Hand-over note after the customer visit

The customer builds small transport robots and sells them through dealers, about 800 of this type a year. They want a compact robot that drives under a wheeled or standing carrier, lifts it and takes it elsewhere. Their dealers' clients are short of aisle space.

What it has to do:
- Lift and carry 100 kg, loaded near the middle. Raise the carrier by at least 200 mm, within 5 s.
- Drive in under carriers with 320 mm of free height and 520 mm between their legs, and stay within their 720 mm length.
- Turn on the spot inside a 760 mm circle when empty.
- Reach at least 1.2 m/s empty and 0.8 m/s with a raised load.
- Roll over door sills of 8 mm and take ramps of 4%, loaded.
- Run five hours on a charge.
- Weigh less than 70 kg, so that two people can put it on a trolley.

What it has to fit:
- The floor codes are already laid, and each carrier has a code under its middle. Both must be read.
- The clients' 48 V charging docks stay. The dock's plug enters from behind, centred 130 mm above the floor, with two power contacts 29 mm apart and three signal pins between them. It pushes with up to 200 N.

It works in dry halls among people, under ISO 3691-4. There must be an emergency stop within reach at each end, and each must stand a push of 150 N.

The dealers do the service on the client's floor with hand tools. Covers must come off, and the battery must come out, with the robot standing on its wheels. Nobody may be at risk while working under a raised load platform.

**Design reasoning**

**200 mm of lift out of a 320 mm gap**

I allow 10 mm of air under the carrier, 25 mm under the robot and 10 mm for the deck. That leaves 275 mm. A vertical ball screw needs 210 mm of stroke, air included, 51 mm of nut and 22 mm of bearings, 283 mm in all. That is 8 mm too long before any housing, and several columns would have to run in step. A scissor folds flat and needs one drive, so I take that.

The arms measure 420 mm between end pivots. Folded, the pivots lie 152 and 254 mm above the floor, an angle of 14°; at the top it is 54.5°. That gives 240 mm of stroke with the deck at 288 mm when down.

Thrust is worst at the start. Load, deck and half the arms make about 111 kg, or 1.09 kN, and 1.09 × 407/102 = 4.3 kN. Folding to 10° would save 29 mm of height but ask for 6.2 kN. A 400 W servo gives 1.27 N m × 5 × 0.96 = 6.1 N m at the screw. With a 5 mm lead at 90% that is 6.9 kN, so 14° leaves a real margin. At 600 rpm the slider covers its 164 mm in 3.3 s.

The screw lies along the robot and is held at its rear end. Raising draws the slider rearward, so the load pulls on the screw and can't buckle it. Two size 15 profile rails carry the slider's side load and yaw, and the nut only pushes.

Under a jammed rack, full torque would overload the arms. The drive's torque limit therefore follows the height and holds the deck's push to 1.5 kN. The slider then sees 6.4 kN at the bottom, 3.2 kN a side. On a 15 mm pin in a 9 mm bush that is 24 MPa, which a PTFE-lined bronze bush takes at this slow swing. The arms are 10 mm S355. The inner ones are the weaker: a push 100 mm ahead of the deck's middle puts 0.6 kN on each follower, and 0.6 kN × 204 mm / 1,290 mm³ = 95 MPa of bending at the middle bore. The thrust adds 27 MPa there and, as the pivot's bush sits 10 mm beside the arm, up to 3.2 kN × 10 mm / 200 mm³ = 160 MPa of sideways bending. That makes 282 of 355 MPa before the shaft's press fit, so this eye is still to be worked out, and widened if need be.

**Grip that grows with the load**

Turning on the spot asks for two driven wheels on one axle at mid-length. Square ends on the 444 × 662 mm that this axle position implies would sweep 797 mm. I bow the ends and round the corners, and the sweep falls to 686 mm.

Four castors and two drive wheels need suspension, or a sill lifts a drive wheel off the floor. Springs are the usual answer, but the robot weighs about 600 N empty and 1,580 N loaded. Springs that press the tyres down with 310 N would brake the loaded robot at only 0.6 × 310/161 = 1.2 m/s². Down a 4% ramp that leaves 0.8 m/s², too close to the 0.6 m/s² of a stop with the deck raised. Springs set for 720 N would lift the empty robot.

So each side gets a rocker. It turns on a pin 95 mm ahead of the axle and carries the drive wheel behind the pin and a front castor 133 mm ahead of it. A centred 100 kg adds 981 × 250/350 × 133/228 = 409 N to the tyres. They bear about 720 N loaded, which allows 2.7 m/s². I ramp stops at 1.5 m/s², and at 0.6 m/s² with the deck raised.

A 10 mm sill under both drive wheels tilts the rockers 2.5° one way and the chassis 1° the other. That uses the 3.5° of travel up to the buffers.

Each wheel has a 200 W servo and a 15:1 reducer inside the hub: 0.64 × 15 × 0.9 = 8.6 N m, or 247 N from both. A 4% ramp needs 161 × 9.81 × 0.04 = 63 N plus rolling drag. At 200 rpm a 140 mm tyre runs 1.47 m/s.

**People, codes and the dock**

From 1.47 m/s the ramped stop takes 1.47²/(2 × 1.5) = 0.72 m plus reaction. The scanner's field is 1.1 m. With the deck raised 1 m/s is allowed, and the gentler stop takes 1/(2 × 0.6) = 0.83 m plus reaction, so the field stays the same. Whether the 0.38 m and 0.27 m left cover the reaction is to be worked out from the response times. A contact edge round the front backs it up at creep speed. With the deck raised, 0.1 m/s already takes 8.3 mm to stop, more than the edge's 8 mm, so the creep speed must be set lower. One camera looks down through the base plate and another up through a 104 mm window in the deck.

The charging connector and stop buttons sit on folded 3 mm steel brackets behind the end panels, screwed to the base plate and the lift. The panels only guide and cover. The rear bracket's legs are the narrowest, 26 mm wide. With half of a 150 N push on one of them, 75 N × 48.5 mm / 39 mm³ = 93 MPa, and DC01 yields at 140 MPa or more.

The battery is a 48 V, 15 Ah pack. Each motor drive has its own fuse, and a safety controller cuts the torque, sets the brakes and opens both contactors.

**Making 800 a year**

The base plate is 20 mm aluminium, laser-cut, with bays milled down to 6 mm; its edge is the robot's lower band. Lift sides and arms are laser-cut from thicker plate and faced, because their thickness sets the pivots' end float. Pins and shafts are turned and ground.

The two shells are large, thin and open, so I vacuum form them from ABS sheet and trim the openings. Panels, shoulders and wheel arches have bosses and pockets that forming can't give; they are injection moulded, with draft and 3 to 4 mm walls.

**Putting it together and getting back in**

Rear castors, drive units and electronics go on the base plate first. The lift is built on the bench between its 12 mm steel sides and lowered in. The rails and the nut's flange are tightened last, after running the slider, so that rails and screw don't strain each other. Then come battery, scanner, end panels, harness, covers and deck. The harness runs in saddles on the lift sides, with slack at the rockers, and the deck camera's lead crosses the end pivots along their axes, where it only twists.

The covers part at the wheels. Each hangs on two rails on posts, and the post screws are reached from above through the lift's opening. For work under the raised deck, a 6 mm pin dropped into each lift side bars the slider's axle, in one of seven holes along its slot.

**Check against the note**

- 100 kg, 200 mm, 5 s: met by calculation, with 4.3 of 6.9 kN, 208 mm left of the stroke once the deck has closed the 32 mm gap, and 3.3 s plus ramps.
- Carrier gap: met; 288 high, 460 wide over contact edge and wheel screws, 650 long, or 658 with the rear contact edge.
- Turning circle: met, 686 mm, or 702 mm with the rear contact edge.
- Speed: met, 1.47 m/s empty and 1.0 m/s raised.
- Ramp: met on thrust and grip; stopping downhill with the load raised is to be tested. Sill: the travel allows about 10 mm; rolling over 8 mm loaded is to be tested. From rest it climbs only about 5 mm, so after a stop at a sill the computer backs it off 150 mm at creep speed for a run-up. At 0.6 m/s² that gives 161 × 0.6 × 0.15 = 14 J, and lifting the tyres' 720 N over 8 mm takes 5.8 J. If the sill is wider than about 40 mm, the front castors meet its far edge sooner: 100 mm of sill leave 89 mm of run-up and 8.6 J. Backing off needs the rear contact edge too.
- Five hours: to be tested. 720 Wh allows 144 W on average.
- Mass: I budgeted 55 kg, and the estimates add up to 61 kg, or 68 kg with the ballast for the dock. That is only 2 kg under the limit: to be weighed.
- Codes: to be tested. Dock: contacts and height match. The stops, one at each end, are within reach, 64 and 76 mm in from the ends of a 720 mm carrier. 200 N on the dock and 150 N on the stops: the brackets' legs hold by calculation; their ears on the lift are to be tested. An empty robot's tyres hold only 0.6 × 310 = 186 N, so a full 200 N pushes it off the dock: missed. The push also shifts 41 N from the tyres to the front castors, so it needs 7 kg of ballast on the rockers at the axle: 0.6 × (310 + 69 − 41) = 203 N, at 68 kg in all. That is so close that the tyres' grip must first be measured on the clients' floors.
- Covers off while standing: met, with the deck raised or unscrewed from above. Safe work under the deck: to be tested with the deck at the top and both pins in, which are supplied with the robot; there the standing load bends each pin with 126 of 900 MPa, but the deck can still drop by 2 mm onto them. Part-way the pins hold the standing load by calculation, but a loaded deck that drops onto them would bend them: missed.
- Battery out while standing: missed. It slides out forward past the scanner, whose stand is screwed on from below, so the robot must be lifted or tipped. The scanner must come out forward instead, unscrewed from above; the base plate round it has to be reworked for that.
- ISO 3691-4: to be assessed, with guarded reversing missed. The scanner sees about 66° to each side of straight ahead and nothing behind, so reversing needs its own limits: a contact edge round the rear too, about 8 mm deep, and a creep speed from which it stops in time. Whether the docks' plugs still reach in past that edge is to be checked.
- 800 a year: the processes suit it; not costed.

Other trade-offs: a load centred 100 mm ahead of the deck's middle stands over the rocker pins and adds nothing to the rear castors, so with the deck raised it needs a gentler stop. With a centred load raised, I estimate that they lift at 1.9 m/s², not far above the 1.5 m/s² of a normal stop. Down a 4% slope gravity takes the remaining 0.4 m/s², and a load 100 mm ahead would leave hardly any braking there. So the manual limits a raised load to 50 mm ahead, which the customer has yet to confirm for the carriers, and with the deck raised the drives stop at 0.6 m/s². The rear castors then bear about 140 N of the robot and 981 × 50/350 = 140 N of the load, against 280 N of a centred one. They lift at 1.9 × 280/420 = 1.27 m/s², or 0.87 m/s² down the slope; this is to be tested. The wheel brakes act at once if the ramp isn't kept. Their torque is still to be worked out: 63 N at the tyres only hold the robot on the slope, stopping it there at 0.6 m/s² takes 161 × 0.6 + 63 = 160 N, and 1.27 × 161 = 204 N lift the castors. That is too near the dock's 200 N for the brakes alone, so the drives must hold the robot there. The lift's brake has no hand release, so a dead robot keeps its deck up. If it dies part-way, a single pin hole for the top couldn't bar the axle. So the seven holes lie about 30 mm of deck height apart, the lowest for a deck 57 mm up; below that the deck is unscrewed from above. The thrust on the pins grows toward the bottom: at the lowest hole it is 1.09 × 389/159 = 2.67 kN, and 1.33 kN × 27 mm / 4 / 21.2 mm³ = 423 MPa bends each pin. They are 42CrMo4, hardened and tempered to a yield of 900 MPa. Part-way the deck can drop by up to 31 mm before the axle meets them. Even from no height a sudden load doubles the stress, to 846 MPa, so thicker pins or a way to set the deck down on them must be worked out and tested. Until then the load comes off before anyone reaches under it.

The model that follows doesn't have the ballast, the two loose pins, the scanner's way out forward or the rear contact edge yet. Without them, and before the wheel brakes' torque is settled, the robot shouldn't be released.

design.py (build123d, millimetres) builds the pieces and their assembly, and ends with product, the parts list, where each made piece names the folder of its shop programs. Its other words: bodies: what moves as one, the first standing still; joins: how the copies of a body hold; joints: a tree, each at 0 in the pose drawn; stops: copies that meet at the end of a range; loops: pins that close a linkage; couples: gears, screws, belts and cables; rolls: how it runs on the floor; cables: drawn only; order: each copy with the way it comes from, and how far; show: about six seconds of the product at work; along: threaded on before the wire is fixed; carries: the load of its use; yearly: how many are made in a year; spec: the ratings, loads, sizes and flows of such a product; drives: what moves each axis; tools: tool points with their payload. Part 1 of 5:

FILE: design.py
"""Compact lifting mobile robot, 100 kg payload. x across to the right, y forward, z up; the origin lies on the floor between the drive wheels."""
from functools import cache
from math import asin, atan, cos, degrees, hypot, radians, sin, sqrt, tan

from build123d import *


RIGHT, LEFT, FRONT, REAR = 1, -1, 1, -1
SIDES = (RIGHT, LEFT)

# Metric coarse threads and their screws
PITCH = {3: 0.5, 4: 0.7, 5: 0.8, 6: 1, 8: 1.25}
CLEARANCE = {3: 3.4, 4: 4.5, 5: 5.5, 6: 6.6, 8: 8.4}
CAP_HEAD = {3: 5.5, 4: 7, 5: 8.5, 6: 10, 8: 13}  # ISO 4762
SUNK_HEAD = {3: 6.72, 5: 11.2}  # ISO 10642
DRILL_POINT = 140
LEAD_IN = 0.5
DOWN, UP = (Align.CENTER, Align.CENTER, Align.MAX), (Align.CENTER, Align.CENTER, Align.MIN)

# Body. A plan is half width, length from the axle, radius of the bowed end, corner radius.
BASE_BOTTOM, BASE_TOP, WALL_TOP, BODY_TOP = 25, 45, 190, 215
BASE_PLAN = {REAR: (222, 331, 480, 106), FRONT: (222, 311, 480, 100)}
WAIST_PLAN = {REAR: (210, 315, 490, 92), FRONT: (210, 303, 480, 84)}
TOP_PLAN = {REAR: (204, 298, 420, 56), FRONT: (204, 295, 360, 56)}
WALL = 3
INSIDE_R = WALL / 2  # where two walls of a moulding meet
SEAM = 0.4  # half the gap between the rear and the front covers
SHELL_SETBACK, SHELL_GAP = 0.5, 0.8  # from the base plate's edge, and over it
SHELL_DOWEL_INSET, SHELL_DOWEL_ANGLES, SHELL_DOWEL_Y = 8.5, {REAR: (4, 12), FRONT: (15,)}, 120  # they back the shells' lower edges against knocks
SHELL_EDGE_R = 5
LEDGE = 32
SCOOP = ((221.5, 62), (216.5, 72), (211, 178))  # x, z of the hollow in each flank
RECESS = {REAR: ((329, 76), (320, 92), (316.6, 191)), FRONT: ((311, 58), (308, 72), (302.4, 191))}  # length, z of the hollow round each panel
OPENING_HALF_W, OPENING_END, OPENING_R, OPENING_LIP = 134, {REAR: 248, FRONT: 234}, 10, 13
NOTCH_TOP_HALF_W, NOTCH_FLOOR_HALF_W, NOTCH_FLOOR, NOTCH_RISE = 57, 27, 188, 3
PANEL_HALF_W, PANEL_BOTTOM, PANEL_TOP, PANEL_R, PANEL_GAP, PANEL_SUNK = 178, {REAR: 94, FRONT: 76}, 168, 10, 0.6, 1
PANEL_BEVEL, PANEL_BEVEL_DEPTH = (13, 8, 4), 1.5  # the rear shell falls toward its panel: at its sides, above and below
PANEL_BACK = {REAR: 273, FRONT: 261}
PANEL_BOSSES = {end: [(s * x, z) for s in SIDES for z in (102, 160)] for end, x in ((REAR, 167), (FRONT, 158))}
PANEL_PILOTS = {REAR: (8, 8), FRONT: (14, 11.5)}  # depth in the lower and the upper bosses
FUNNEL_Z, FUNNEL_MOUTH, FUNNEL_THROAT = 130, (108, 50, 4), (70, 30, 2)
STOP_AT = {REAR: (-124, 134), FRONT: (132, 131)}
STOP_POCKET, STOP_HOLE = (66, 40, 17), 22.3  # IEC 60947-5-1 panel hole
FLAP_AT, FLAP_SIZE, FLAP_NOTCH, FLAP_GAP = (114, 130), (84, 26), (18, 2.5), 0.9
FLAP_BOW_R = 467  # of the panel's face at the flap's sill
FLAP_FACE_Y, FLAP_SKEW, FLAP_AXIS, FLAP_LUG, FLAP_BOSS = -303.5, 14, (8, -3), 36, 50  # hinge depth and height
FLAP_PIN, FLAP_PIN_HOLE, FLAP_DAMPER, KNUCKLE_D = (3, 20), 3.1, (5, 7.2), 7
CATCH_AT, CATCH_Y, CATCH_BOSS_D, MAGNET = (151, 138), -285, 8.6, (6, 3)  # a magnet in the flap seats on a screw's head, and lets go at about 5 N on the top edge
SCAN_SLOT = (180, 28, 10)
BUTTONS, BUTTON_HOLE = ((-142, 131), (-122, 131)), 12.2
PLATE_Y, PLATE_Z, NUMBER_PLATE_T = (84, 204), (112, 174), 1
ARCH_INNER_R, ARCH_OUTER_R, ARCH_WALL, ARCH_FACE, ARCH_BACK, ARCH_HEEL = 75.5, 90, 4, 220, 190, 60
ARCH_ROOM_R, ARCH_ROOM_RISE = 74.5, 5  # behind its lip the liner is raised, and clears the tyre by 2.5 at full bump
ARCH_SEAM = 0.8  # the covers' seam runs on across the arch as a groove
ARCH_FOOT, ARCH_FOOT_T = (201, 89), 4
ANTENNA_AT, ANTENNA_SIZE = (88, 258), (28, 28, 4)
COVER_BOSSES, COVER_RAIL_T, COVER_RAIL_MARGIN = ((190, 114), (186, 228)), 3, 7  # a rail under each side of a cover carries shell and shoulder
POST_X, POST_Y = 130, {REAR: (-60, -213), FRONT: (60, 176)}  # the rails are screwed to these posts from above, through the lift's opening
POST_TOP = WALL_TOP - WALL - COVER_RAIL_T
POST_AF, POST_STUD, POST_BOSS_D = 8, 10, 10
BUMPER_START, BUMPER_DEPTH, BUMPER_Z = 165, 8, 36
CARRIER_T, CARRIER_WEB, CARRIER_FLANGE = 3, 8, 12  # a T-rail, let into the base plate's edge so that all the bumper's depth is rubber
BUMPER_SCREW_ANGLES, BUMPER_SCREW_Y, BUMPER_LEAD_X, BUMPER_LEAD_Z = (-18, -7.5, 7.5, 18), 182, 108, 38

# Plain bearings: flanged bush 15 x 17 x 9 on a pin of 15
PIN_D, PIN_PRESS, PIN_RUN, PIN_HEAD, PIN_SEAT, END_FLOAT = 15, 15.03, 14.95, (22, 3), 10, 0.4
PIN_RELIEF = (14.5, 1.1)  # lets the grinding wheel run out under the head
BUSH_D, BUSH_LENGTH, BUSH_FLANGE = 17, 9, (23, 1)
END_WASHER = (22, 2)  # DIN 440
SHAFT_D, SHAFT_SEAT, SHAFT_PRESS, SHAFT_PASS, SHAFT_NECK = 25, 20, 20.04, 19.9, 19.4  # the scissor's centre shaft; the slider's axles have the same seat

# Drive wheels
AXLE_Z, TYRE_R, TYRE_X, TYRE_EDGE_R = 70, 70, (180, 216), 3
HUB_R, DRUM_D, DISC_FACE, DISC_EDGE, WHEEL_SCREW_R, WHEEL_RATIO = 60, 90, 225, 3, 52, 15
HUB_RIB_R, HUB_RIB_INSET = 63, 3  # keys the tyre
SERVO_SQUARE, SERVO_SPIGOT, SERVO_PCD, SERVO_SHAFT, SERVO_FLANGE_T = 60, 50, 70, (14, 30), 7  # 60 mm servo flange
SLEEVE_PLAY = 0.03  # each reducer's F7 input sleeve slides over its servo's shaft on assembly paste, and the key drives it
SUN_FLOAT = 0.2  # each sun floats between the end of that shaft and a thrust face of its carrier
WHEEL_SERVO, LIFT_SERVO, BRAKE_LENGTH, ENCODER_LENGTH = 62, 72, 26, 16
WHEEL_BEARING, WHEEL_BEARINGS_AT = (50, 65, 7), (15, 24)  # 6810

# Rockers and castors. Each rocker is a bogie: it carries a drive wheel behind its pin and a front castor ahead of it, so the tyres' grip rises with the payload.
# The robot stands on both rockers and the rear castors, 144 to each side of its centre. Its travel takes a sill of 10 under any wheel, and the foot of a 5% ramp on worn tyres.
ROCKER_X, ROCKER_T, ROCKER_Y, ROCKER_RING_R, ROCKER_UNDER, ROCKER_TOP, BUMP, DROOP = 152, 20, 95, 43, 55, 94, 3.5, 3
ROCKER_TAIL, ROCKER_NOSE, ROCKER_BELLY = (-76, 76), (190, 252), 24  # end and height of the tail, both ends of the castor's seat, reach of the low part past the pin
CLEVIS_CHEEK, CLEVIS_R, CLEVIS_FLOOR, CLEVIS_SCREWS = 10, 15, 7, (16.5, 10)
ROCKER_STOP, ROCKER_STOP_STUD, DROOP_STOP_Y, BUMP_STOP_Y = (20, 10), 12, -62, 168  # two buffers under each rocker seat on the base plate, so nothing is set
DROOP_FACE, BUMP_FACE = (round(BASE_TOP + ROCKER_STOP[1] + (abs(y - ROCKER_Y) + ROCKER_STOP[0] / 2) * tan(radians(angle)), 1) for y, angle in ((DROOP_STOP_Y, DROOP), (BUMP_STOP_Y, BUMP)))
REAR_CASTOR, FRONT_CASTOR = (74, -255), (149, 228)
CASTOR_R, CASTOR_WIDTH, CASTOR_GAP, CASTOR_TRAIL, CASTOR_TOP, CASTOR_PLATE, CASTOR_HOLES, CASTOR_ROOM = 25, 15, 1.5, 12, 68, (60, 6), 22, 43
PAD_T, PAD_GROOVE, PAD_SCREWS = 12, (ROCKER_T + 0.3, 2), 15  # the rocker's nose lies in the groove
PAD_SEAT = CASTOR_TOP + PAD_T - PAD_GROOVE[1]
SEAT_T, SEAT_HALF_W, SEAT_FOOT, SEAT_SCREWS = 3, 44, 70, (61, 18)

# Scissor lift
ARM_LENGTH, ARM_T, OUTER_ARM_W, INNER_ARM_W = 420, 10, 36, 32
PIVOT_Y, LOW_Z, HIGH_Z = -221, 152, 254
STROKE = 240
CHEEK_X, CHEEK_T = 92, 12  # the lift sides and the deck blocks
INNER_ARM_X, OUTER_ARM_X = CHEEK_X - END_FLOAT - BUSH_FLANGE[1] - ARM_T, CHEEK_X + CHEEK_T + END_FLOAT + BUSH_FLANGE[1]
FOLD = asin((HIGH_Z - LOW_Z) / ARM_LENGTH)
SLIDER_Y = PIVOT_Y + ARM_LENGTH * cos(FOLD)
TRAVEL = SLIDER_Y - PIVOT_Y - sqrt(ARM_LENGTH ** 2 - (HIGH_Z - LOW_Z + STROKE) ** 2)
CROSS = ((PIVOT_Y + SLIDER_Y) / 2, (LOW_Z + HIGH_Z) / 2)
OUTER_TIE, INNER_TIE = (-133, 36, 20, 10), (117, 25, 8, 7)  # place along the arm, width, height, half the screws' spacing
REST_PIN, REST_GAP = (10, 32), 1.5  # it stands clear of the folded outer arm, so that the stop pads take the load
REST_AT = ((OUTER_ARM_W + REST_PIN[0]) / 2 + REST_GAP) / sin(2 * FOLD)
ARM_HOLES = (40, 4, 3)  # a pair behind the rest pin: place along the arm, half their spacing, diameter
FOLLOWER = (19, 11, 8, 20)  # KR19: roller, width, stud, stud length
TRACK_PLAY, AXLE_DEPTH, AXLE_COLLAR, AXLE_ROOM = 0.2, 24, 23, 27
SIDE_Y, SIDE_TOP, SIDE_NOSE_R, SIDE_NOSE_END = (-196, 250), {REAR: 175, FRONT: 182}, 20, -180
SIDE_ARCHES = ((-166, -72, 135), (-44, 44, 110), (80, 200, 120))
SIDE_SCREWS, SIDE_DOWELS, DOWEL = (-188, -58, 62, 215), (-175, 238), (6, 20)
DOWEL_SLOT = 1.4  # a slot's length over its dowel. The second dowel of each pair stands in one, so that no two lengths need agree; only the right side is dowelled to the base plate
PROP_HOLE = ((40, 77, 106, 131, 151, 168, 182), 6.6, 56)  # places (about 30 of deck height apart), diameter, depth: for work under the raised deck, a 6 mm pin dropped into each lift side bars the slider's axle
BRIDGE_Y, BRIDGE_Z, BRIDGE_SCREWS, BRIDGE_DOWELS = (-30, 0), (114, 178), (124, 141), (156, 171)
BRIDGE_CROWN = (43, 57, 184)  # half widths and height of the seat for the drip guard
GUARD_HALF_W, GUARD_Y, GUARD_T, GUARD_SCREWS = 74, (-243, -14), 3, [(x, -22) for x in (-38, -27, 27, 38)]  # it roofs the lift motor and the power board
GUARD_PAD, GUARD_PAD_Y = (30, 20, 2.8), -180  # foam, squeezed on the lift motor
END_BRIDGE_Y, END_BRIDGE_Z, END_BRIDGE_SCREWS = (234, 246), (126, 180), (140, 166)
END_BEARING, END_BEARING_SEAT = (15, 32, 9), 31.98  # a 6002 in an N7 seat
GUIDE_X, GUIDE_W, GUIDE_Z, GUIDE_GROOVE, GUIDE_SCREWS = 48, 32, (126, 141), 1, 10  # two bars between the bridges carry the slider's rails
RAIL, RAIL_PITCH, RAIL_BORE = (15, 13, 232), 60, (7.5, 5.3)  # size 15 profile rail: width, height, length
RAIL_ROOM = RAIL[0] + 0.3  # each rail lies free in its groove, and is set parallel by running the slider along before its screws are tightened
CARRIAGE, CARRIAGE_HOLES, CARRIAGE_ROOM = (34, 24, 64.4), 13, 35  # width, height with its rail, length
RAIL_Y, RAIL_Z = (BRIDGE_Y[1] + END_BRIDGE_Y[0]) / 2, GUIDE_Z[1] - GUIDE_GROOVE
CARRIAGE_Y = RAIL_Y + TRAVEL / 2 - SLIDER_Y  # from the slider's axle
STOP_PAD, STOP_PAD_X = (20, 40, 5), 79.5  # the slider beam meets two at each end of its travel
BEAM_HEIGHT, BEAM_FRONT, BEAM_EAR_X = 50, 30, 68
BEAM_BACK, BEAM_EAR = SLIDER_Y - TRAVEL - BRIDGE_Y[1] - STOP_PAD[2], END_BRIDGE_Y[0] - STOP_PAD[2] - SLIDER_Y
SCREW_D, SCREW_LEAD, LIFT_RATIO = 20, 5, 5
NUT_D, NUT_LENGTH, NUT_FLANGE, NUT_PCD, NUT_SCREW_ANGLES = 36, 51, (58, 44, 10), 47, (0, 45, 135, 180, 225, 315)  # DIN 69051 flange
NUT_ROOM = NUT_D + 0.5  # the rails locate the beam, so the nut lies free in it, and the screw centres the nut before its flange is tightened
THRUST_BEARING, BEARING_SHOULDER = (15, 35, 11), 5  # 7202
BELL_D, BELL_LENGTH, BELL_BORE, BELL_SPIGOT, COUPLING, COUPLING_Y = 62, 44, 37, 3, (30, 35), -35
COUPLING_HUB, COUPLING_HUBS, COUPLING_SCREW, KEY_HOLE = 11, (5.5, 29.5), 11.5, 5  # size 14 jaw coupling
KEY_FLAT = (26, 12)  # distance from the axis and width of the flat that each key hole is drilled from
REDUCER_SPIGOT, REDUCER_PCD, REDUCER_LENGTH = 40, 52, 56  # output face of a 60 mm planetary gearbox
REDUCER_Y = BRIDGE_Y[0] - BELL_LENGTH
LIFT_SERVO_Y = REDUCER_Y - REDUCER_LENGTH
FLAG_X, FLAG_T, FLAG_Z, FLAG_SCREWS, FLAG_SET, LIMIT_Y, LIMIT_HOLES = -72, 1.5, (185, 191), (-84, 7), 2, (-5.5, 240), 10  # the flag is set in its slots with the beam on its front pads
LIMIT_AHEAD = (1.5, 0.3)  # of the slider's travel, at the top and at the bottom: each sensor trips with the deck 1.2 from its end, and the drive creeps on to the pads
FLAG_REACH = (round(LIMIT_Y[0] - LIMIT_AHEAD[0] - SLIDER_Y + TRAVEL, 1), round(LIMIT_Y[1] + LIMIT_AHEAD[1] - SLIDER_Y, 1))

# Deck
DECK_TOP, DECK_T, DECK_PLAN, DECK_CENTRE = 288, 10, (200, 285, 395, 57), -5
DECK_UNDER = DECK_TOP - DECK_T
WINDOW, WINDOW_R = 104, 4
DECK_POCKET_Y, DECK_POCKET, DECK_POCKET_DEPTH = -218, (124, 72, 3.5), 7
DECK_BORE = (15, 6.5)
BLOCK_LENGTH, BLOCK_BOTTOM, BLOCK_SCREWS = 52, 236, 20
TRACK_X, TRACK_Y, TRACK_BOTTOM, TRACK_SLOT_DEPTH = (63, 79), (4, 206), 240, 12
TRACK_SCREW_X, TRACK_SCREWS = 74, (89, 193)
HOOD_SCREWS = [(x, y) for x in (-2, 20) for y in (93, 122)]
HOOD_T, HOOD_SIZE, HOOD_WINDOW = 12, 118, 100
HANGER_HALF_W, HANGER_DEPTH, HANGER_T, HANGER_W, HANGER_SCREW_X = 30, 44, 3, 44, 54.5  # the deck camera rides under the window, above the inner tie's sweep
DECK_DOWEL, BLOCK_DOWELS, TRACK_DOWELS = (4, 12), 9, 52  # pressed into blocks and tracks; in the deck the front one of each pair has a slot
DECK_DOWEL_DEPTH = DECK_DOWEL[1] / 2 + 0.5
LINE_X, LINE_OFF, LINE_ANGLE, CLIP = (-36, -60), 3, 130, (10, 1, 5.8)  # the deck camera's lead follows the scissor in clips
DECK_CLIP_Y, ARM_CLIPS = -150, (-45, -160)

FLOOR_Z = 31
BAYS = ((-68, 68, 56, 200), (-86, 86, -192, -46), (108, 182, -202, -82), (-182, -108, -202, -82), (-150, 150, -38, 36))  # x0, x1, y0, y1
BAY_R, CAMERA_HOLE, WHEEL_WELL = 7.5, 60, ((139, 48), (168, ARCH_INNER_R))
WELL_CORNER_R = 2  # where a wheel well meets the plate's edge
LEAD_SLOT_AT, LEAD_SLOT = (BUMPER_LEAD_X, 295), (48, 8, 10)
BATTERY_HALF_W, BATTERY_Y, BATTERY_TOP = 84, (50, 208), 123  # 39 upright 21700 cells and their manager; with the front cover, front end and scanner off, it slides out forward on the base plate by its strap
BATTERY_EAR, BATTERY_EAR_T, BATTERY_STOP, BATTERY_PINS, BATTERY_STOP_SCREWS = (70, 251), 4, (120, 12, 16), 50, 30
CAMERA_PLATE, CAMERA_PLATE_SCREWS, CAMERA_HOLES = (112, 54, 3), 48, 15
BRACKET_T, BRACKET_BOTTOM, BRACKET_SHOULDER, BRACKET_FOOT, BRACKET_SCREW = 3, 95, 167, 28, 20
BRACKET_HALF_W, BRACKET_LEGS = {REAR: 174, FRONT: 166}, {REAR: (148, 174), FRONT: (52, 96)}
BRACKET_FLANGE, BRACKET_FLANGE_HALF_W, EAR_SCREW_Y = {REAR: 19, FRONT: 14.5}, 120, {REAR: PIVOT_Y, FRONT: 230}  # two ears of the top flange are screwed to the lift sides
SADDLE, SADDLE_LOOP = (10, 18, 1.5), (8, 42)  # width, depth, wall; both ends of the loop, from the screw. The saddles keep the harness off the scissor and the rockers
OUTER_SADDLES, INNER_SADDLE, ARCH_SADDLE_Y = ((-58, 100), (62, 84), (214, 84)), (-182, 84), -90  # on each lift side: y and z on its flanks, and y under its rear arch
PORT_CUTOUT, PORT_SCREWS, PORT_EAR_T = (70, 30, 2), 48, 5
SERVICE_CUTOUT, SERVICE_SCREWS = (58, 18, 2), 19
SCANNER_SIZE, SCANNER_BASE, SCAN_PLANE, SCANNER_HOLES = (80, 80, 95), 48, 67, 28  # the smallest class of certified scanner
SCANNER_Y, SCANNER_ROOM, SCANNER_CLEAR = 257, (96, 83, 4), 151  # it comes from below through the base plate, and stands under the end bridge
STAND, STAND_T, STAND_PLAY, STAND_SCREW_X = (124, 85, 8), 5, 0.3, 54  # the stand is let into the base plate's underside
SCANNER_Z = BASE_BOTTOM + STAND_T
SPEAKER_AT, SPEAKER_HOLES = (-74, 73), 16
DRIVES_X, UNIT_Y, UNIT_SCREWS, DRIVE_SIZE = (122, 145, 168), -142, 52, (21, 94, 60)
DRAINS, DRAIN_D = [(x, y) for x in (-78, 78) for y in (-140, -54)] + [(side * (DRIVES_X[1] + DRIVES_X[2]) / 2, -88) for side in SIDES] + [(0, 146)], 6
DRIVE_SOCKETS = {"supply": -39, "motor": -23, "encoder": -9, "speed": 3, "safety": 15, "bus in": 27, "bus out": 39}
FLANK_X, FLANK_Y, SAFETY_SIZE, CHOPPER_SIZE = 193, -157, (26, 94, 84), (22, 94, 30)  # the safety controller stands on the right, the brake chopper on the left
SAFETY_SOCKETS = dict(zip(("rear stop", "speed 1", "board", "speed 2", "control", "speed 3", "edge", "scanner", "front stop"), ((x, y) for y in range(-36, 37, 18) for x in (6.5, -6.5))))
FUSES_Y, FUSES_SIZE, FUSES_SCREWS = 146, (22, 70, 34), 40  # on the right, beside the battery's socket; its lid faces out
COMPUTER_X, COMPUTER_SIZE = -126, (30, 94, 84)
COMPUTER_SOCKETS = dict(zip(("supply", "bus", "floor camera", "deck camera", "service", "scanner", "right antenna", "left antenna"), ((x, y) for y in (-33, -11, 11, 33) for x in (7.5, -7.5))))
CONTACTORS_X, GEAR_Y, GEAR_SCREWS = (56, -56), -169, 22
POWER_BOARD, POWER_BOARD_Y, POWER_BOARD_HOLES = (144, 92), -96, [(x, y) for x in (-66, 0, 66) for y in (-40, 40)]
CONTROL_BOARD, CONTROL_BOARD_Z, CONTROL_BOARD_HOLES = (92, 68), 80, [(x, y) for x in (-41, 41) for y in (-29, 29)]
POWER_BOARD_PLUGS = {"battery": (12, 31), "contactor 1": (17, -31), "contactor 2": (37, -31), "drive 1": (65, 28), "drive 2": (65, 12), "drive 3": (65, -4), "chopper": (65, -20),
                     "charger": (-12, 35), "branches": (-32, 35), "converter": (-16, -37), "coil 1": (-35, -37), "coil 2": (-51, -37), "safety": (-46, -18), "release": (-46, -5),
                     "safety 1": (-16, -1), "safety 2": (-16, -12), "safety 3": (-16, -23), "computer": (-66, 24), "control": (-66, 10)}
XT60_PITCH = 7.2
CONTROL_BOARD_PLUGS = {"supply": (-25, 27), "computer": (-8, 27), "drives": (8, 27), "speaker": (24, 27), "battery": (-36, 15), "lower limit": (-36, 3), "upper limit": (-36, -9),
                       "charger": (36, -12), "start": (36, 4), "reset": (36, 15), "safety": (-18, 16)}
BOARD_T, SPACER = 1.6, 8
POWER_PLUG, SIGNAL_PLUG, PLUG_LENGTH, PLUG_POLES, SOCKET_DEPTH, SOCKET_WALL = 12, 8, 16, 6, 6, 1.5
ROUND_PLUG = (4, 5, 8, 7)  # nose and body, diameter and length of each


# ---------------------------------------------------------------- shared features

def across(y):
    """The upright plane at y; a sketch on it has the robot's x and z, and its normal points to the rear."""
    return Plane.XZ.offset(-y)


def plan(end, sizes, z, inset=0, past=0):
    """One end of the body seen from above, open toward the axle and running on past it."""
    half_w, length, bow_r, corner_r = (v - inset for v in sizes)
    cx = half_w - corner_r
    cy = length - bow_r + sqrt((bow_r - corner_r) ** 2 - cx ** 2)
    tx, ty = cx * bow_r / (bow_r - corner_r), length - bow_r + (cy - length + bow_r) * bow_r / (bow_r - corner_r)
    with BuildSketch(Plane.XY.offset(z)) as sketch:
        with BuildLine():
            Polyline((-half_w, end * cy), (-half_w, -end * past), (half_w, -end * past), (half_w, end * cy))
            TangentArc((half_w, end * cy), (tx, end * ty), tangent=(0, end))
            ThreePointArc((tx, end * ty), (0, end * length), (-tx, end * ty))
            TangentArc((-half_w, end * cy), (-tx, end * ty), tangent=(0, end))
        make_face()
    return sketch.sketch


def rounded(plane, at, w, h, r):
    """A rectangle with round corners, as a sketch on that plane."""
    with BuildSketch(plane) as sketch:
        with Locations(at):
            RectangleRounded(w, h, r)
    return sketch.sketch


def pocket(end, at, mouth, floor, y_mouth, y_floor, grow=0, floor_r=0):
    """A drafted hollow in an end panel; mouth and floor are width, height and corner radius."""
    with BuildPart() as hollow:
        loft([rounded(across(end * y), at, w + 2 * grow, h + 2 * grow, r + grow) for y, (w, h, r) in ((y_mouth, mouth), (y_floor - grow, floor))], ruled=True)
        if floor_r:
            fillet(hollow.faces().sort_by(Axis((0, 0, 0), (0, end, 0)))[0].edges(), floor_r + grow)
    return hollow.part


def facing(point, way, x_dir=None):
    """A place whose z points that way."""
    return Location(Plane(point, x_dir=x_dir or ((0, 1, 0) if abs(way[0]) > 0.9 else (1, 0, 0)), z_dir=way))


def square(half_x, half_y=None):
    return [(sx * half_x, sy * (half_y or half_x)) for sx in SIDES for sy in SIDES]


def circle(radius, angles):
    return [(radius * cos(radians(a)), radius * sin(radians(a))) for a in angles]


def middle(pair):
    return (pair[0] + pair[1]) / 2


def span(pair):
    return pair[1] - pair[0]


@cache
def turned(*profile):
    """A solid of revolution about z through the points (diameter, z)."""
    with BuildPart() as piece:
        with BuildSketch(Plane.XZ):
            Polygon(*[(d / 2, z) for d, z in profile], align=None)
        revolve(axis=Axis.Z)
    return piece.part


def ring(bore, outside, z0, z1):
    return turned((bore, z0), (outside, z0), (outside, z1), (bore, z1))


def rod(d, z0, z1):
    return ring(0, d, z0, z1)


def point_of(d):
    return d / 2 / tan(radians(DRILL_POINT / 2))


def tapped(m, depth, through=False):
    """A tapped hole down from each current location; a blind one is drilled three pitches deeper."""
    core, drilled = m - PITCH[m], depth + 3 * PITCH[m]
    add(rod(m, -depth, 0) if through else turned((0, 0), (m, 0), (m, -depth), (core, -depth), (core, -drilled), (0, -drilled - point_of(core))), mode=Mode.SUBTRACT)


def drilled(d, depth):
    add(rod(d, -depth, 0), mode=Mode.SUBTRACT)


def seat(d, depth, blind=False):
    """A reamed or bored seat with a lead-in; a blind one ends in its pilot drill's point."""
    pilot = d - 0.2 if d < 13 else d - 0.5
    end = ((pilot, -depth), (pilot, -depth - 1), (0, -depth - 1 - point_of(pilot))) if blind else ((0, -depth),)
    add(turned((0, 0), (d + 2 * LEAD_IN, 0), (d, -LEAD_IN), (d, -depth), *end), mode=Mode.SUBTRACT)


def jig_seat(d, depth):
    """A blind seat that is reamed on the drill press, down to its twist drill's point."""
    pilot = d - 0.2 if d < 13 else d - 0.5
    add(turned((0, 0), (d + 2 * LEAD_IN, 0), (d, -LEAD_IN), (d, -depth), (pilot, -depth), (0, -depth - 0.3 * pilot)), mode=Mode.SUBTRACT)


def slotted_seat(d, depth):
    """A dowel's seat that is drawn out along x, with its lead-in."""
    with BuildPart() as slot:
        with BuildSketch():
            SlotOverall(d + DOWEL_SLOT, d)
        extrude(amount=-depth)
        with BuildSketch():
            SlotOverall(d + DOWEL_SLOT + 2 * LEAD_IN, d + 2 * LEAD_IN)
        extrude(amount=-LEAD_IN, taper=45)
    return slot.part


def counterbored(m, depth, bore=None):
    d, sunk = bore or ({4: 8, 5: 10, 6: 11}[m], m + 0.5)
    add(turned((0, 0), (d, 0), (d, -sunk), (CLEARANCE[m], -sunk), (CLEARANCE[m], -depth), (0, -depth)), mode=Mode.SUBTRACT)


def countersunk(m, depth):
    add(turned((0, 0), (SUNK_HEAD[m], 0), (CLEARANCE[m], (CLEARANCE[m] - SUNK_HEAD[m]) / 2), (CLEARANCE[m], -depth), (0, -depth)), mode=Mode.SUBTRACT)


def folded(plane, points, thickness):
    """The section of a bent sheet along its middle line; the inside radius is one thickness."""
    with BuildSketch(plane) as section:
        with BuildLine():
            FilletPolyline(*points, radius=1.5 * thickness)
        trace(line_width=thickness)
    return section.sketch


def hat(half_w, height, foot, thickness, width):
    """A hat-shaped bracket that stands on z = 0; half_w and height are inside sizes."""
    x, low, high = half_w + thickness / 2, thickness / 2, height + thickness / 2
    extrude(folded(Plane.XZ, [(-foot, low), (-x, low), (-x, high), (x, high), (x, low), (foot, low)], thickness), amount=width / 2, both=True)


def keyed(size, z0, z1):
    """The nose of a plug: a square with one corner cut off."""
    h = size / 2
    with BuildPart() as nose:
        with BuildSketch(Plane.XY.offset(z0)):
            Polygon((-h, -h), (h, -h), (h, h - 2.5), (h - 2.5, h), (-h, h), align=None)
        extrude(amount=z1 - z0)
    return nose.part


def sockets(places):
    """Keyed sockets that stand on the current piece; places are (location, plug size)."""
    for place, size in places:
        add(place * Box(size + 2 * SOCKET_WALL, size + 2 * SOCKET_WALL, SOCKET_DEPTH, align=UP, mode=Mode.PRIVATE))
        add(place * keyed(size, 0, SOCKET_DEPTH), mode=Mode.SUBTRACT)


# ---------------------------------------------------------------- skin

def waist_plans(end, inset):
    return [plan(end, BASE_PLAN[end], BASE_TOP, inset + SHELL_SETBACK, past=20), plan(end, WAIST_PLAN[end], WALL_TOP, inset, past=20)]


def recess(end, inset):
    """The hollow round an end panel, sunk by a further inset."""
    _, length, bow_r, _ = BASE_PLAN[end]
    pivot = (0, end * (length - bow_r), 0)
    with BuildPart() as hollow:
        with BuildSketch(Plane(pivot, x_dir=(end, 0, 0), z_dir=(0, -end, 0)).rotated((0, 0, 55))):
            edge = [(y - inset - length + bow_r, z - inset / 4) for y, z in RECESS[end]]
            Polygon(*[*edge, (bow_r + 20, WALL_TOP), (bow_r + 20, edge[0][1])][::-1], align=None)
        revolve(axis=Axis(pivot, (0, 0, 1)), revolution_arc=70)
    return hollow.part


@cache
def wall_body(end, inset=0, edge_r=SHELL_EDGE_R):
    """One half of the waist as a solid, or what lies inset under its surface."""
    with BuildPart() as waist:
        loft(waist_plans(end, inset), ruled=True)
        split(bisect_by=Plane.XY.offset(WALL_TOP - inset), keep=Keep.BOTTOM)
        crown = waist.edges().group_by(Axis.Z)[-1]
        fillet([e for e in crown if end * e.center().Y > 0], edge_r - inset)
        with BuildSketch(Plane.XZ):  # the hollow flanks
            for side in SIDES:
                edge = [(side * (x - inset), z - inset / 4) for x, z in SCOOP]
                Polygon(*[*edge, (side * 240, WALL_TOP), (side * 240, edge[0][1])][::-side], align=None)
        extrude(amount=BASE_PLAN[end][1], both=True, mode=Mode.SUBTRACT)
        add(recess(end, inset), mode=Mode.SUBTRACT)
    return waist.part


def notch_section(y, floor, grow):
    slope = (NOTCH_TOP_HALF_W - NOTCH_FLOOR_HALF_W) / (BODY_TOP - NOTCH_FLOOR)
    low, high = floor - grow, BODY_TOP + 10
    w0, w1 = (NOTCH_TOP_HALF_W + grow * hypot(1, slope) + slope * (z - BODY_TOP) for z in (low, high))
    with BuildSketch(across(y)) as section:
        Polygon((-w0, low), (w0, low), (w1, high), (-w1, high), align=None)
    return section.sketch


def notch(grow=0):
    """The V-shaped trough through the rear shoulder; its floor rises toward the opening."""
    with BuildPart() as trough:
        loft([notch_section(-BASE_PLAN[REAR][1] - 60, NOTCH_FLOOR - NOTCH_RISE, grow), notch_section(10 - OPENING_END[REAR], NOTCH_FLOOR + NOTCH_RISE, grow)], ruled=True)
    return trough.part


def opening(grow=0, bottom=WALL_TOP - 5, top=BODY_TOP + 5, lean=0.03):
    """The opening for the lift, with the draft of its lip."""
    size = (2 * (OPENING_HALF_W + grow), OPENING_END[REAR] + OPENING_END[FRONT] + 2 * grow)
    at = (0, (OPENING_END[FRONT] - OPENING_END[REAR]) / 2)
    with BuildPart() as well:
        drafts = [(z, (z - BODY_TOP) * lean) for z in (bottom, top)]
        loft([rounded(Plane.XY.offset(z), at, size[0] + 2 * draft, size[1] + 2 * draft, OPENING_R + grow + draft) for z, draft in drafts[::-1]], ruled=True)
    return well.part


@cache
def shoulder_body(end, inset=0):
    """One half of the shoulder as a solid, or the room that lies inset under its surface."""
    with BuildPart() as crown:
        loft([plan(end, WAIST_PLAN[end], WALL_TOP, 1.1 * inset, past=20), plan(end, TOP_PLAN[end], BODY_TOP, 1.1 * inset, past=20)], ruled=True)
        if inset:
            split(bisect_by=Plane.XY.offset(BODY_TOP - inset), keep=Keep.BOTTOM)
        add(opening(inset), mode=Mode.SUBTRACT)
        if end == REAR:
            add(notch(inset), mode=Mode.SUBTRACT)
    return crown.part


def arch_outline(x, r, leg):
    """A half circle over the wheel on two legs; the legs lie at leg, and the circle runs into them at the heel."""
    with BuildSketch(Plane.YZ.offset(x)) as sketch:
        with BuildLine():
            ThreePointArc((r, AXLE_Z), (0, AXLE_Z + r), (-r, AXLE_Z))
            Polyline((-r, AXLE_Z), (-leg, ARCH_HEEL), (-leg, BASE_TOP - 5), (leg, BASE_TOP - 5), (leg, ARCH_HEEL), (r, AXLE_Z))
        make_face()
        if r > leg:
            fillet([v for v in sketch.vertices() if abs(v.Y - AXLE_Z) < 0.01], 10)
    return sketch.sketch


def draped(outline, inset):
    """An outline that is seen from behind, laid on the waist so far under its surface."""
    def on_waist(point):
        return min((p for p, _ in wall_body(REAR, inset).find_intersection_points(Axis(point, (0, -1, 0)))), key=lambda p: p.Y)
    return Wire([Edge.make_spline([on_waist(p) for p in edge.positions([k / 12 for k in range(13)])]) for edge in outline.wire().edges()])


def panel_bevel():
    """The sections of the bevel round the rear panel, from inside outward; the two in the middle are the bevel's edges."""
    beside, above, below = PANEL_BEVEL
    low, high, inner = PANEL_BOTTOM[REAR] - below, PANEL_TOP + above, panel_outline(REAR)
    outer = rounded(across(-PANEL_BACK[REAR]), (0, (low + high) / 2), 2 * (PANEL_HALF_W + beside), high - low, PANEL_R + below)
    return [inner.wire(), draped(inner, PANEL_BEVEL_DEPTH), draped(outer, -0.5), (Pos(0, -80) * outer).wire()]


def shell(end):
    with BuildPart() as skin:
        add(wall_body(end))
        add(wall_body(end, WALL), mode=Mode.SUBTRACT)
        split(bisect_by=across(end * SEAM), keep=Keep.TOP if end == REAR else Keep.BOTTOM)
        split(bisect_by=Plane.XY.offset(BASE_TOP + SHELL_GAP))
        extrude(plan(end, WAIST_PLAN[end], WALL_TOP, LEDGE, past=20), amount=2 * WALL, both=True, mode=Mode.SUBTRACT)  # the ledge under the shoulder
        extrude(arch_outline(0, ARCH_OUTER_R + PANEL_GAP, ARCH_INNER_R + ARCH_WALL + PANEL_GAP), amount=240, both=True, mode=Mode.SUBTRACT)
        extrude(panel_outline(end, PANEL_GAP), amount=80, both=True, mode=Mode.SUBTRACT)
        with Locations(*[(side * x, end * y, WALL_TOP) for x, y in COVER_BOSSES for side in SIDES]):
            drilled(CLEARANCE[4], 2 * WALL)
        if end == REAR:
            extrude(notch_section(-BASE_PLAN[REAR][1], NOTCH_FLOOR - 1, WALL), amount=-3 * LEDGE, mode=Mode.SUBTRACT)  # room for the shoulder's trough
            add(Solid.make_loft(panel_bevel(), ruled=True), mode=Mode.SUBTRACT)
    return skin.part


def make_rear_shell():
    return shell(REAR)


def make_front_shell():
    return shell(FRONT)


def panel_outline(end, grow=0):
    return rounded(across(end * PANEL_BACK[end]), (0, (PANEL_TOP + PANEL_BOTTOM[end]) / 2), 2 * (PANEL_HALF_W + grow), PANEL_TOP - PANEL_BOTTOM[end] + 2 * grow, PANEL_R + grow)


def shoulder(end):
    with BuildPart() as room:
        add(shoulder_body(end, WALL))
        upper = [e for e in room.edges() if end * e.center().Y > 0 and e.center().Z > WALL_TOP + 1]
        fillet([e for e in upper if e.center().Z > BODY_TOP - WALL - 1 or abs(e.center().X) < NOTCH_TOP_HALF_W], INSIDE_R)  # under the top, and beside the notch
    with BuildPart() as cover:
        add(shoulder_body(end))
        add(room.part, mode=Mode.SUBTRACT)
        split(bisect_by=across(end * SEAM), keep=Keep.TOP if end == REAR else Keep.BOTTOM)
        add(opening(2 * WALL, WALL_TOP - 5, BODY_TOP - OPENING_LIP), mode=Mode.SUBTRACT)
        if end == REAR:
            add(trough())
        with Locations(*[(side * x, end * y, WALL_TOP) for x, y in COVER_BOSSES for side in SIDES]):  # bosses for M4 heat-set inserts
            height = BODY_TOP - WALL_TOP - WALL
            add(turned((5, 0), (POST_BOSS_D - 1, 0), (POST_BOSS_D, height + 1), (0, height + 1), (0, height), (4.4, height), (5, 8)))
        if end == FRONT:
            with Locations(*[(side * ANTENNA_AT[0], ANTENNA_AT[1], BODY_TOP) for side in SIDES]):
                drilled(CLEARANCE[8], WALL)
    return cover.part


def trough():
    """The walls and floor of the notch, from the rear face to the opening."""
    with BuildPart() as walls:
        loft([plan(REAR, WAIST_PLAN[REAR], z, inset) for z, inset in ((WALL_TOP - 10, -0.5), (WALL_TOP, 0))], ruled=True)
        loft([plan(REAR, WAIST_PLAN[REAR], WALL_TOP, 2), plan(REAR, TOP_PLAN[REAR], BODY_TOP - 1, 2)], ruled=True)
        add(notch(WALL), mode=Mode.INTERSECT)
        add(notch(), mode=Mode.SUBTRACT)
        split(bisect_by=across(-OPENING_END[REAR]), keep=Keep.TOP)
    return walls.part


def make_rear_shoulder():
    return shoulder(REAR)


def make_front_shoulder():
    return shoulder(FRONT)


def panel_pockets(end, grow=0):
    """The hollows in an end panel, or what lies grow behind their faces."""
    mouth, floor = BASE_PLAN[end][1] - 10, PANEL_BACK[end] + WALL
    w, h, r = STOP_POCKET
    x, z = STOP_AT[end]
    hollows = [pocket(end, (side * x, z), (w + 1, h + 1, r), (w - 2, h - 2, r - 1.5), mouth, floor, grow, INSIDE_R) for side in (SIDES if end == FRONT else (1,))]
    if end == REAR:
        hollows.append(pocket(end, (0, FUNNEL_Z), FUNNEL_MOUTH, FUNNEL_THROAT, mouth, PANEL_BACK[end] - 1 + grow, grow))
    return hollows


FLAP_FRAME = Pos(FLAP_AT[0], FLAP_FACE_Y, FLAP_AT[1]) * Rot(0, 0, FLAP_SKEW)  # x along the flap, y into the robot


def flap_hinge(along):
    """A point on the flap's hinge."""
    return (FLAP_FRAME * Pos(along, *FLAP_AXIS)).position


def flap_outline(grow=0):
    with BuildSketch(across(-PANEL_BACK[REAR])) as sketch:
        with Locations(FLAP_AT):
            RectangleRounded(FLAP_SIZE[0] + 2 * grow, FLAP_SIZE[1] + 2 * grow, 1 + grow)
        with Locations((FLAP_AT[0], FLAP_AT[1] + FLAP_SIZE[1] / 2 - FLAP_NOTCH[1] + grow)):
            Trapezoid(FLAP_NOTCH[0] - 4 - 2 * grow, 5, 130, align=(Align.CENTER, Align.MIN), mode=Mode.SUBTRACT)
    return sketch.sketch


def knuckle(along, length):
    """A drafted and cored post behind the flap that a hinge pin crosses."""
    tip = KNUCKLE_D / 2
    return facing(flap_hinge(along), (0, 1, 0)) * turned((0, -length), (KNUCKLE_D, -length), (KNUCKLE_D - 0.6, tip), (2.6, tip), (2.4, -4.5), (0, -4.5))


def hinge_bore(d):
    return facing(flap_hinge(0), tuple(flap_hinge(1) - flap_hinge(0))) * rod(d, -FLAP_BOSS - 4, FLAP_BOSS + 4)


def flap_relief():
    """The sill falls away behind the flap, whose lower edge swings in and down."""
    sill, sections = FLAP_AT[1] - FLAP_SIZE[1] / 2 - FLAP_GAP, []
    for along in (-1, 0, 1):
        x = FLAP_AT[0] + along * (FLAP_SIZE[0] / 2 + 3)
        y = BASE_PLAN[REAR][2] - BASE_PLAN[REAR][1] - sqrt(FLAP_BOW_R ** 2 - x ** 2)
        with BuildSketch(Plane.YZ.offset(x)) as section:
            Polygon((y + 0.8, sill), (y + 5, sill - 4), (y + 5, sill + 3), (y + 0.8, sill + 3), align=None)
        sections.append(section.sketch)
    with BuildPart() as relief:
        loft(sections)
    return relief.part


def panel(end):
    with BuildPart() as back:  # all that lies outside the panel's hidden face
        add(recess(end, PANEL_SUNK + WALL))
        add(panel_pockets(end, WALL))
        fillet(back.edges(Select.NEW), INSIDE_R)
    with BuildPart() as room:
        loft(waist_plans(end, PANEL_SUNK + WALL), ruled=True)
        add(back.part, mode=Mode.SUBTRACT)
        with Locations(*[facing((x, end * PANEL_BACK[end], z), (0, end, 0)) for x, z in PANEL_BOSSES[end]]):
            add(turned((0, 0), (6.4, 0), (7.4, 20), (0, 20)), mode=Mode.SUBTRACT)
        if end == REAR:
            add([knuckle(side * FLAP_BOSS, 12) for side in SIDES], mode=Mode.SUBTRACT)
    with BuildPart() as skin:
        extrude(panel_outline(end), amount=-end * 80)
        add(wall_body(end, PANEL_SUNK), mode=Mode.INTERSECT)
        add(room.part, mode=Mode.SUBTRACT)
        add(panel_pockets(end), mode=Mode.SUBTRACT)
        for (x, z), d in [(STOP_AT[end], STOP_HOLE), *[(at, BUTTON_HOLE) for at in BUTTONS if end == FRONT]]:
            with Locations(facing((x, end * PANEL_BACK[end], z), (0, -end, 0))):
                drilled(d, WALL)
        for (x, z), depth in zip(PANEL_BOSSES[end], 2 * PANEL_PILOTS[end]):
            with Locations(facing((x, end * PANEL_BACK[end], z), (0, -end, 0))):
                add(turned((0, 0), (2.4, 0), (2.4 - 0.02 * depth, -depth), (0, -depth)), mode=Mode.SUBTRACT)
        if end == FRONT:
            extrude(rounded(across(PANEL_BACK[end]), (0, SCANNER_Z + SCAN_PLANE), *SCAN_SLOT), amount=-80, mode=Mode.SUBTRACT)
        else:
            extrude(flap_outline(FLAP_GAP), amount=80, mode=Mode.SUBTRACT)
            add(flap_relief(), mode=Mode.SUBTRACT)
            add(hinge_bore(FLAP_PIN_HOLE), mode=Mode.SUBTRACT)
    return skin.part


def make_rear_panel():
    return panel(REAR)


def make_front_panel():
    return panel(FRONT)


def make_service_flap():
    catch, (d, thick) = facing((CATCH_AT[0], CATCH_Y, CATCH_AT[1]), (0, 1, 0)), MAGNET
    with BuildPart() as room:
        add(wall_body(REAR, PANEL_SUNK + WALL))
        add([knuckle(side * FLAP_LUG, 12) for side in SIDES], mode=Mode.SUBTRACT)
        add(catch * turned((0, -10), (CATCH_BOSS_D + 0.6, -10), (CATCH_BOSS_D, 0), (d + 0.1, 0), (d + 0.1, -thick), (0, -thick)), mode=Mode.SUBTRACT)  # the magnet's boss
    with BuildPart() as flap:
        extrude(flap_outline(), amount=80)
        add(wall_body(REAR, PANEL_SUNK), mode=Mode.INTERSECT)
        add(room.part, mode=Mode.SUBTRACT)
        add(hinge_bore(FLAP_PIN_HOLE), mode=Mode.SUBTRACT)
    return flap.part


def arch_flare(drop=0, past=0):
    """The cone from the flank to the lip of the wheel arch, and so far past the lip, as the solid under it."""
    foot, lip, rise = 2 * ARCH_OUTER_R + 8, 2 * (ARCH_INNER_R + ARCH_WALL), 6
    with BuildPart() as cone:
        with Locations(facing((ARCH_FACE - drop, 0, AXLE_Z), (1, 0, 0))):
            add(turned((0, -40), (foot, -40), (foot, -rise), (lip - (foot - lip) * past / rise, past), (0, past)))
    return cone.part


def make_wheel_arch():
    leg, raised = ARCH_INNER_R + ARCH_WALL, facing((ARCH_BACK, 0, AXLE_Z + ARCH_ROOM_RISE), (1, 0, 0))
    depth, room, back = ARCH_FACE - ARCH_BACK, 2 * ARCH_ROOM_R, 2 * (ARCH_ROOM_R + ARCH_WALL) - 1.2
    liner, long_liner = (raised * turned((0, 0), (back, 0), (back + length / (depth - 2.5), length), (0, length)) for length in (depth - 2.5, depth + 10))
    with BuildPart() as behind:  # the room between flare and liner
        add(arch_flare(WALL, past=WALL))
        add(long_liner, mode=Mode.SUBTRACT)
        fillet(behind.edges().filter_by(GeomType.BSPLINE), INSIDE_R)
    with BuildPart() as well:  # the tyre's room
        add(raised * turned((0, 0), (room + 1, 0), (room, depth - 4.5), (room - 10, depth - 1.5), (0, depth - 1.5)))
        fillet(well.edges().filter_by(GeomType.CIRCLE).sort_by(Axis.X)[1], INSIDE_R)
    with BuildPart() as arch:
        extrude(arch_outline(ARCH_FACE, ARCH_OUTER_R, leg), amount=-10)
        add(arch_flare(), mode=Mode.INTERSECT)
        add(behind.part, mode=Mode.SUBTRACT)
        loft([arch_outline(ARCH_BACK, leg - 0.6, leg - 0.6), arch_outline(ARCH_FACE - 1, leg - 0.1, leg - 0.1)], ruled=True)  # the liner
        add(liner)
        for side in SIDES:  # the feet
            loft([rounded(Plane.YZ.offset(x), (side * (ARCH_FOOT[1] - 2), BASE_TOP), 20 - draft, 2 * ARCH_FOOT_T - draft, 1) for x, draft in ((ARCH_BACK, 0.6), (ARCH_FACE - 4, 0))], ruled=True)
        loft([arch_outline(x, r, r) for x, r in ((ARCH_BACK, ARCH_INNER_R + 0.5), (ARCH_FACE, ARCH_INNER_R))], ruled=True, mode=Mode.SUBTRACT)
        add(well.part, mode=Mode.SUBTRACT)
        with BuildPart(mode=Mode.SUBTRACT):
            with Locations((ARCH_FACE, 0, AXLE_Z)):
                Box(20, 2 * SEAM, 2 * ARCH_OUTER_R, align=UP)
            add(arch_flare(ARCH_SEAM), mode=Mode.SUBTRACT)
        split(bisect_by=Plane.XY.offset(BASE_TOP))
        with Locations(*[(ARCH_FOOT[0], side * ARCH_FOOT[1], BASE_TOP + ARCH_FOOT_T) for side in SIDES]):
            drilled(CLEARANCE[4], ARCH_FOOT_T)
    return arch.part

def make_number_plate():
    with BuildPart() as plate:
        with BuildSketch():
            RectangleRounded(span(PLATE_Y), span(PLATE_Z), 3)
        extrude(amount=NUMBER_PLATE_T)
    return plate.part


def cover_rail(end):
    """The right-hand one, with z = 0 at its underside; turned over, it is the left-hand one."""
    spots = [*[(x, end * y) for x, y in COVER_BOSSES], *[(POST_X, y) for y in POST_Y[end][::-1]]]
    with BuildPart() as rail:
        with BuildSketch():
            Polygon(*spots[::end], align=None)
            offset(amount=COVER_RAIL_MARGIN)
        extrude(amount=COVER_RAIL_T)
        with Locations(*at_height(spots, COVER_RAIL_T)):
            drilled(CLEARANCE[4], COVER_RAIL_T)
    return rail.part


def make_rear_rail():
    return cover_rail(REAR)


def make_front_rail():
    return cover_rail(FRONT)


def make_cover_post():
    """z runs down from its tapped top to the stud in the base plate."""
    length = POST_TOP - BASE_TOP
    with BuildPart() as post:
        with BuildSketch():
            RegularPolygon(POST_AF / 2, 6, major_radius=False)
        extrude(amount=length)
        add(turned((0, length), (3, length), (3, length + 1.5), (4, length + 1.5), (4, length + POST_STUD - 0.5), (3, length + POST_STUD), (0, length + POST_STUD)))
        with Locations(facing((0, 0, 0), (0, 0, -1))):
            tapped(4, 12)
    return post.part


def bumper_screws():
    """Places on the face of the bumper's carrier, with z pointing out."""
    half_w, length, bow_r, _ = BASE_PLAN[FRONT]
    return [*[facing((bow_r * sin(radians(a)), length - bow_r + bow_r * cos(radians(a)), BUMPER_Z), (sin(radians(a)), cos(radians(a)), 0), (0, 0, 1)) for a in BUMPER_SCREW_ANGLES],
            *[facing((side * half_w, BUMPER_SCREW_Y, BUMPER_Z), (side, 0, 0)) for side in SIDES]]


def front_band(inner, outer, height):
    """A strip round the base plate's front edge, between two insets from it."""
    with BuildPart() as band:
        extrude(plan(FRONT, BASE_PLAN[FRONT], BUMPER_Z, outer), amount=height / 2, both=True)
        extrude(plan(FRONT, BASE_PLAN[FRONT], BUMPER_Z, inner), amount=height, both=True, mode=Mode.SUBTRACT)
        split(bisect_by=across(BUMPER_START), keep=Keep.BOTTOM)
    return band.part


def carrier_rail():
    with BuildPart() as rail:
        add(front_band(CARRIER_T, 0, CARRIER_WEB))
        add(front_band(CARRIER_T / 2, 0, CARRIER_FLANGE))
    return rail.part


EDGE_LEAD_Y = BASE_PLAN[FRONT][1] - BASE_PLAN[FRONT][2] + sqrt(BASE_PLAN[FRONT][2] ** 2 - BUMPER_LEAD_X ** 2)


def make_edge_carrier():
    with BuildPart() as carrier:
        add(carrier_rail())
        with Locations(*bumper_screws()):
            countersunk(3, CARRIER_T + 1)
        with Locations(facing((BUMPER_LEAD_X, EDGE_LEAD_Y + 2, BUMPER_LEAD_Z), (0, 1, 0))):
            drilled(3.6, 3 * CARRIER_T)
    return carrier.part


def make_contact_edge():
    """Its lips clip behind the carrier's flange and hide the screws; the sealed switching chamber inside it is not drawn"""
    height = 2 * (BASE_TOP - BUMPER_Z)
    with BuildPart() as edge:
        extrude(plan(FRONT, BASE_PLAN[FRONT], BUMPER_Z, -BUMPER_DEPTH), amount=height / 2, both=True)
        fillet([e for e in edge.edges().filter_by(Axis.Z, reverse=True) if e.center().Y > 1], BUMPER_DEPTH - 2)
        extrude(plan(FRONT, BASE_PLAN[FRONT], BUMPER_Z, CARRIER_T), amount=height, both=True, mode=Mode.SUBTRACT)
        with BuildSketch():  # the ends run out into the flanks
            w = BASE_PLAN[FRONT][0]
            Polygon((-w - 20, -1), (w + 20, -1), (w + 20, BUMPER_START + 22), (w + 2, BUMPER_START), (-w - 2, BUMPER_START), (-w - 20, BUMPER_START + 22), align=None)
        extrude(amount=2 * BASE_TOP, mode=Mode.SUBTRACT)
        add(carrier_rail(), mode=Mode.SUBTRACT)
    return edge.part


# ---------------------------------------------------------------- chassis

CHEEK_MID = CHEEK_X + CHEEK_T / 2
SEAT_SCREWS_AT = [(side * REAR_CASTOR[0] + x, REAR_CASTOR[1] + y) for side in SIDES for x, y in square(*SEAT_SCREWS)]
CLEVIS_SCREWS_AT = [(side * ROCKER_X + x, ROCKER_Y + y) for side in SIDES for x, y in square(*CLEVIS_SCREWS)]
ROCKER_STOPS_AT = [(side * ROCKER_X, y) for side in SIDES for y in (DROOP_STOP_Y, BUMP_STOP_Y)]
PAD_SCREWS_AT = [(side * ROCKER_X, FRONT_CASTOR[1] + way * PAD_SCREWS) for side in SIDES for way in SIDES]
SIDE_SCREWS_AT = [(side * CHEEK_MID, y) for side in SIDES for y in SIDE_SCREWS]
SIDE_DOWELS_AT = [(CHEEK_MID, y) for y in SIDE_DOWELS]
SHELL_DOWELS_AT = [*square(BASE_PLAN[REAR][0] - SHELL_DOWEL_INSET, SHELL_DOWEL_Y),
                   *[(side * x, end * (length - bow_r + y)) for end, (_, length, bow_r, _) in BASE_PLAN.items() for y, x in circle(bow_r - SHELL_DOWEL_INSET, SHELL_DOWEL_ANGLES[end]) for side in SIDES]]
POSTS_AT = [(side * POST_X, y) for end in (REAR, FRONT) for y in POST_Y[end] for side in SIDES]
COVER_BOSSES_AT = [(side * x, end * y) for end in (REAR, FRONT) for x, y in COVER_BOSSES for side in SIDES]
ARCH_SCREWS_AT = square(*ARCH_FOOT)
BATTERY_SCREWS_AT = [(side * BATTERY_EAR[0], BATTERY_EAR[1]) for side in SIDES]
BATTERY_STOP_Y = BATTERY_Y[0] - BATTERY_STOP[1] / 2
BATTERY_STOP_SCREWS_AT = [(side * BATTERY_STOP_SCREWS, BATTERY_STOP_Y) for side in SIDES]
FLANK_SCREWS_AT = [*[(side * FLANK_X, FLANK_Y + way * UNIT_SCREWS) for side in SIDES for way in SIDES], *[(FLANK_X, FUSES_Y + way * FUSES_SCREWS) for way in SIDES]]
BRACKET_SCREWS_AT = {end: [(side * middle(BRACKET_LEGS[end]), end * PANEL_BACK[end] + BRACKET_SCREW - BRACKET_T * (end == FRONT)) for side in SIDES] for end in (REAR, FRONT)}
STAND_SCREWS_AT = [(x, SCANNER_Y + y) for x, y in square(STAND_SCREW_X, SCANNER_HOLES)]
UNIT_SCREWS_AT = [*[(x, UNIT_Y + way * UNIT_SCREWS) for x in (*DRIVES_X, COMPUTER_X) for way in SIDES], *[(x + way * GEAR_SCREWS, GEAR_Y) for x in (*CONTACTORS_X, 0) for way in SIDES]]
POWER_SPACERS_AT = [(x, POWER_BOARD_Y + y) for x, y in POWER_BOARD_HOLES]


def at_height(points, z):
    return [Pos(x, y, z) for x, y in points]


def from_below(points, z):
    return [facing((x, y, z), (0, 0, -1)) for x, y in points]


def stand_seat():
    width, depth, r = STAND
    return rounded(Plane.XY.offset(BASE_BOTTOM), (0, SCANNER_Y), width + 2 * STAND_PLAY, depth + 2 * STAND_PLAY, r + STAND_PLAY)
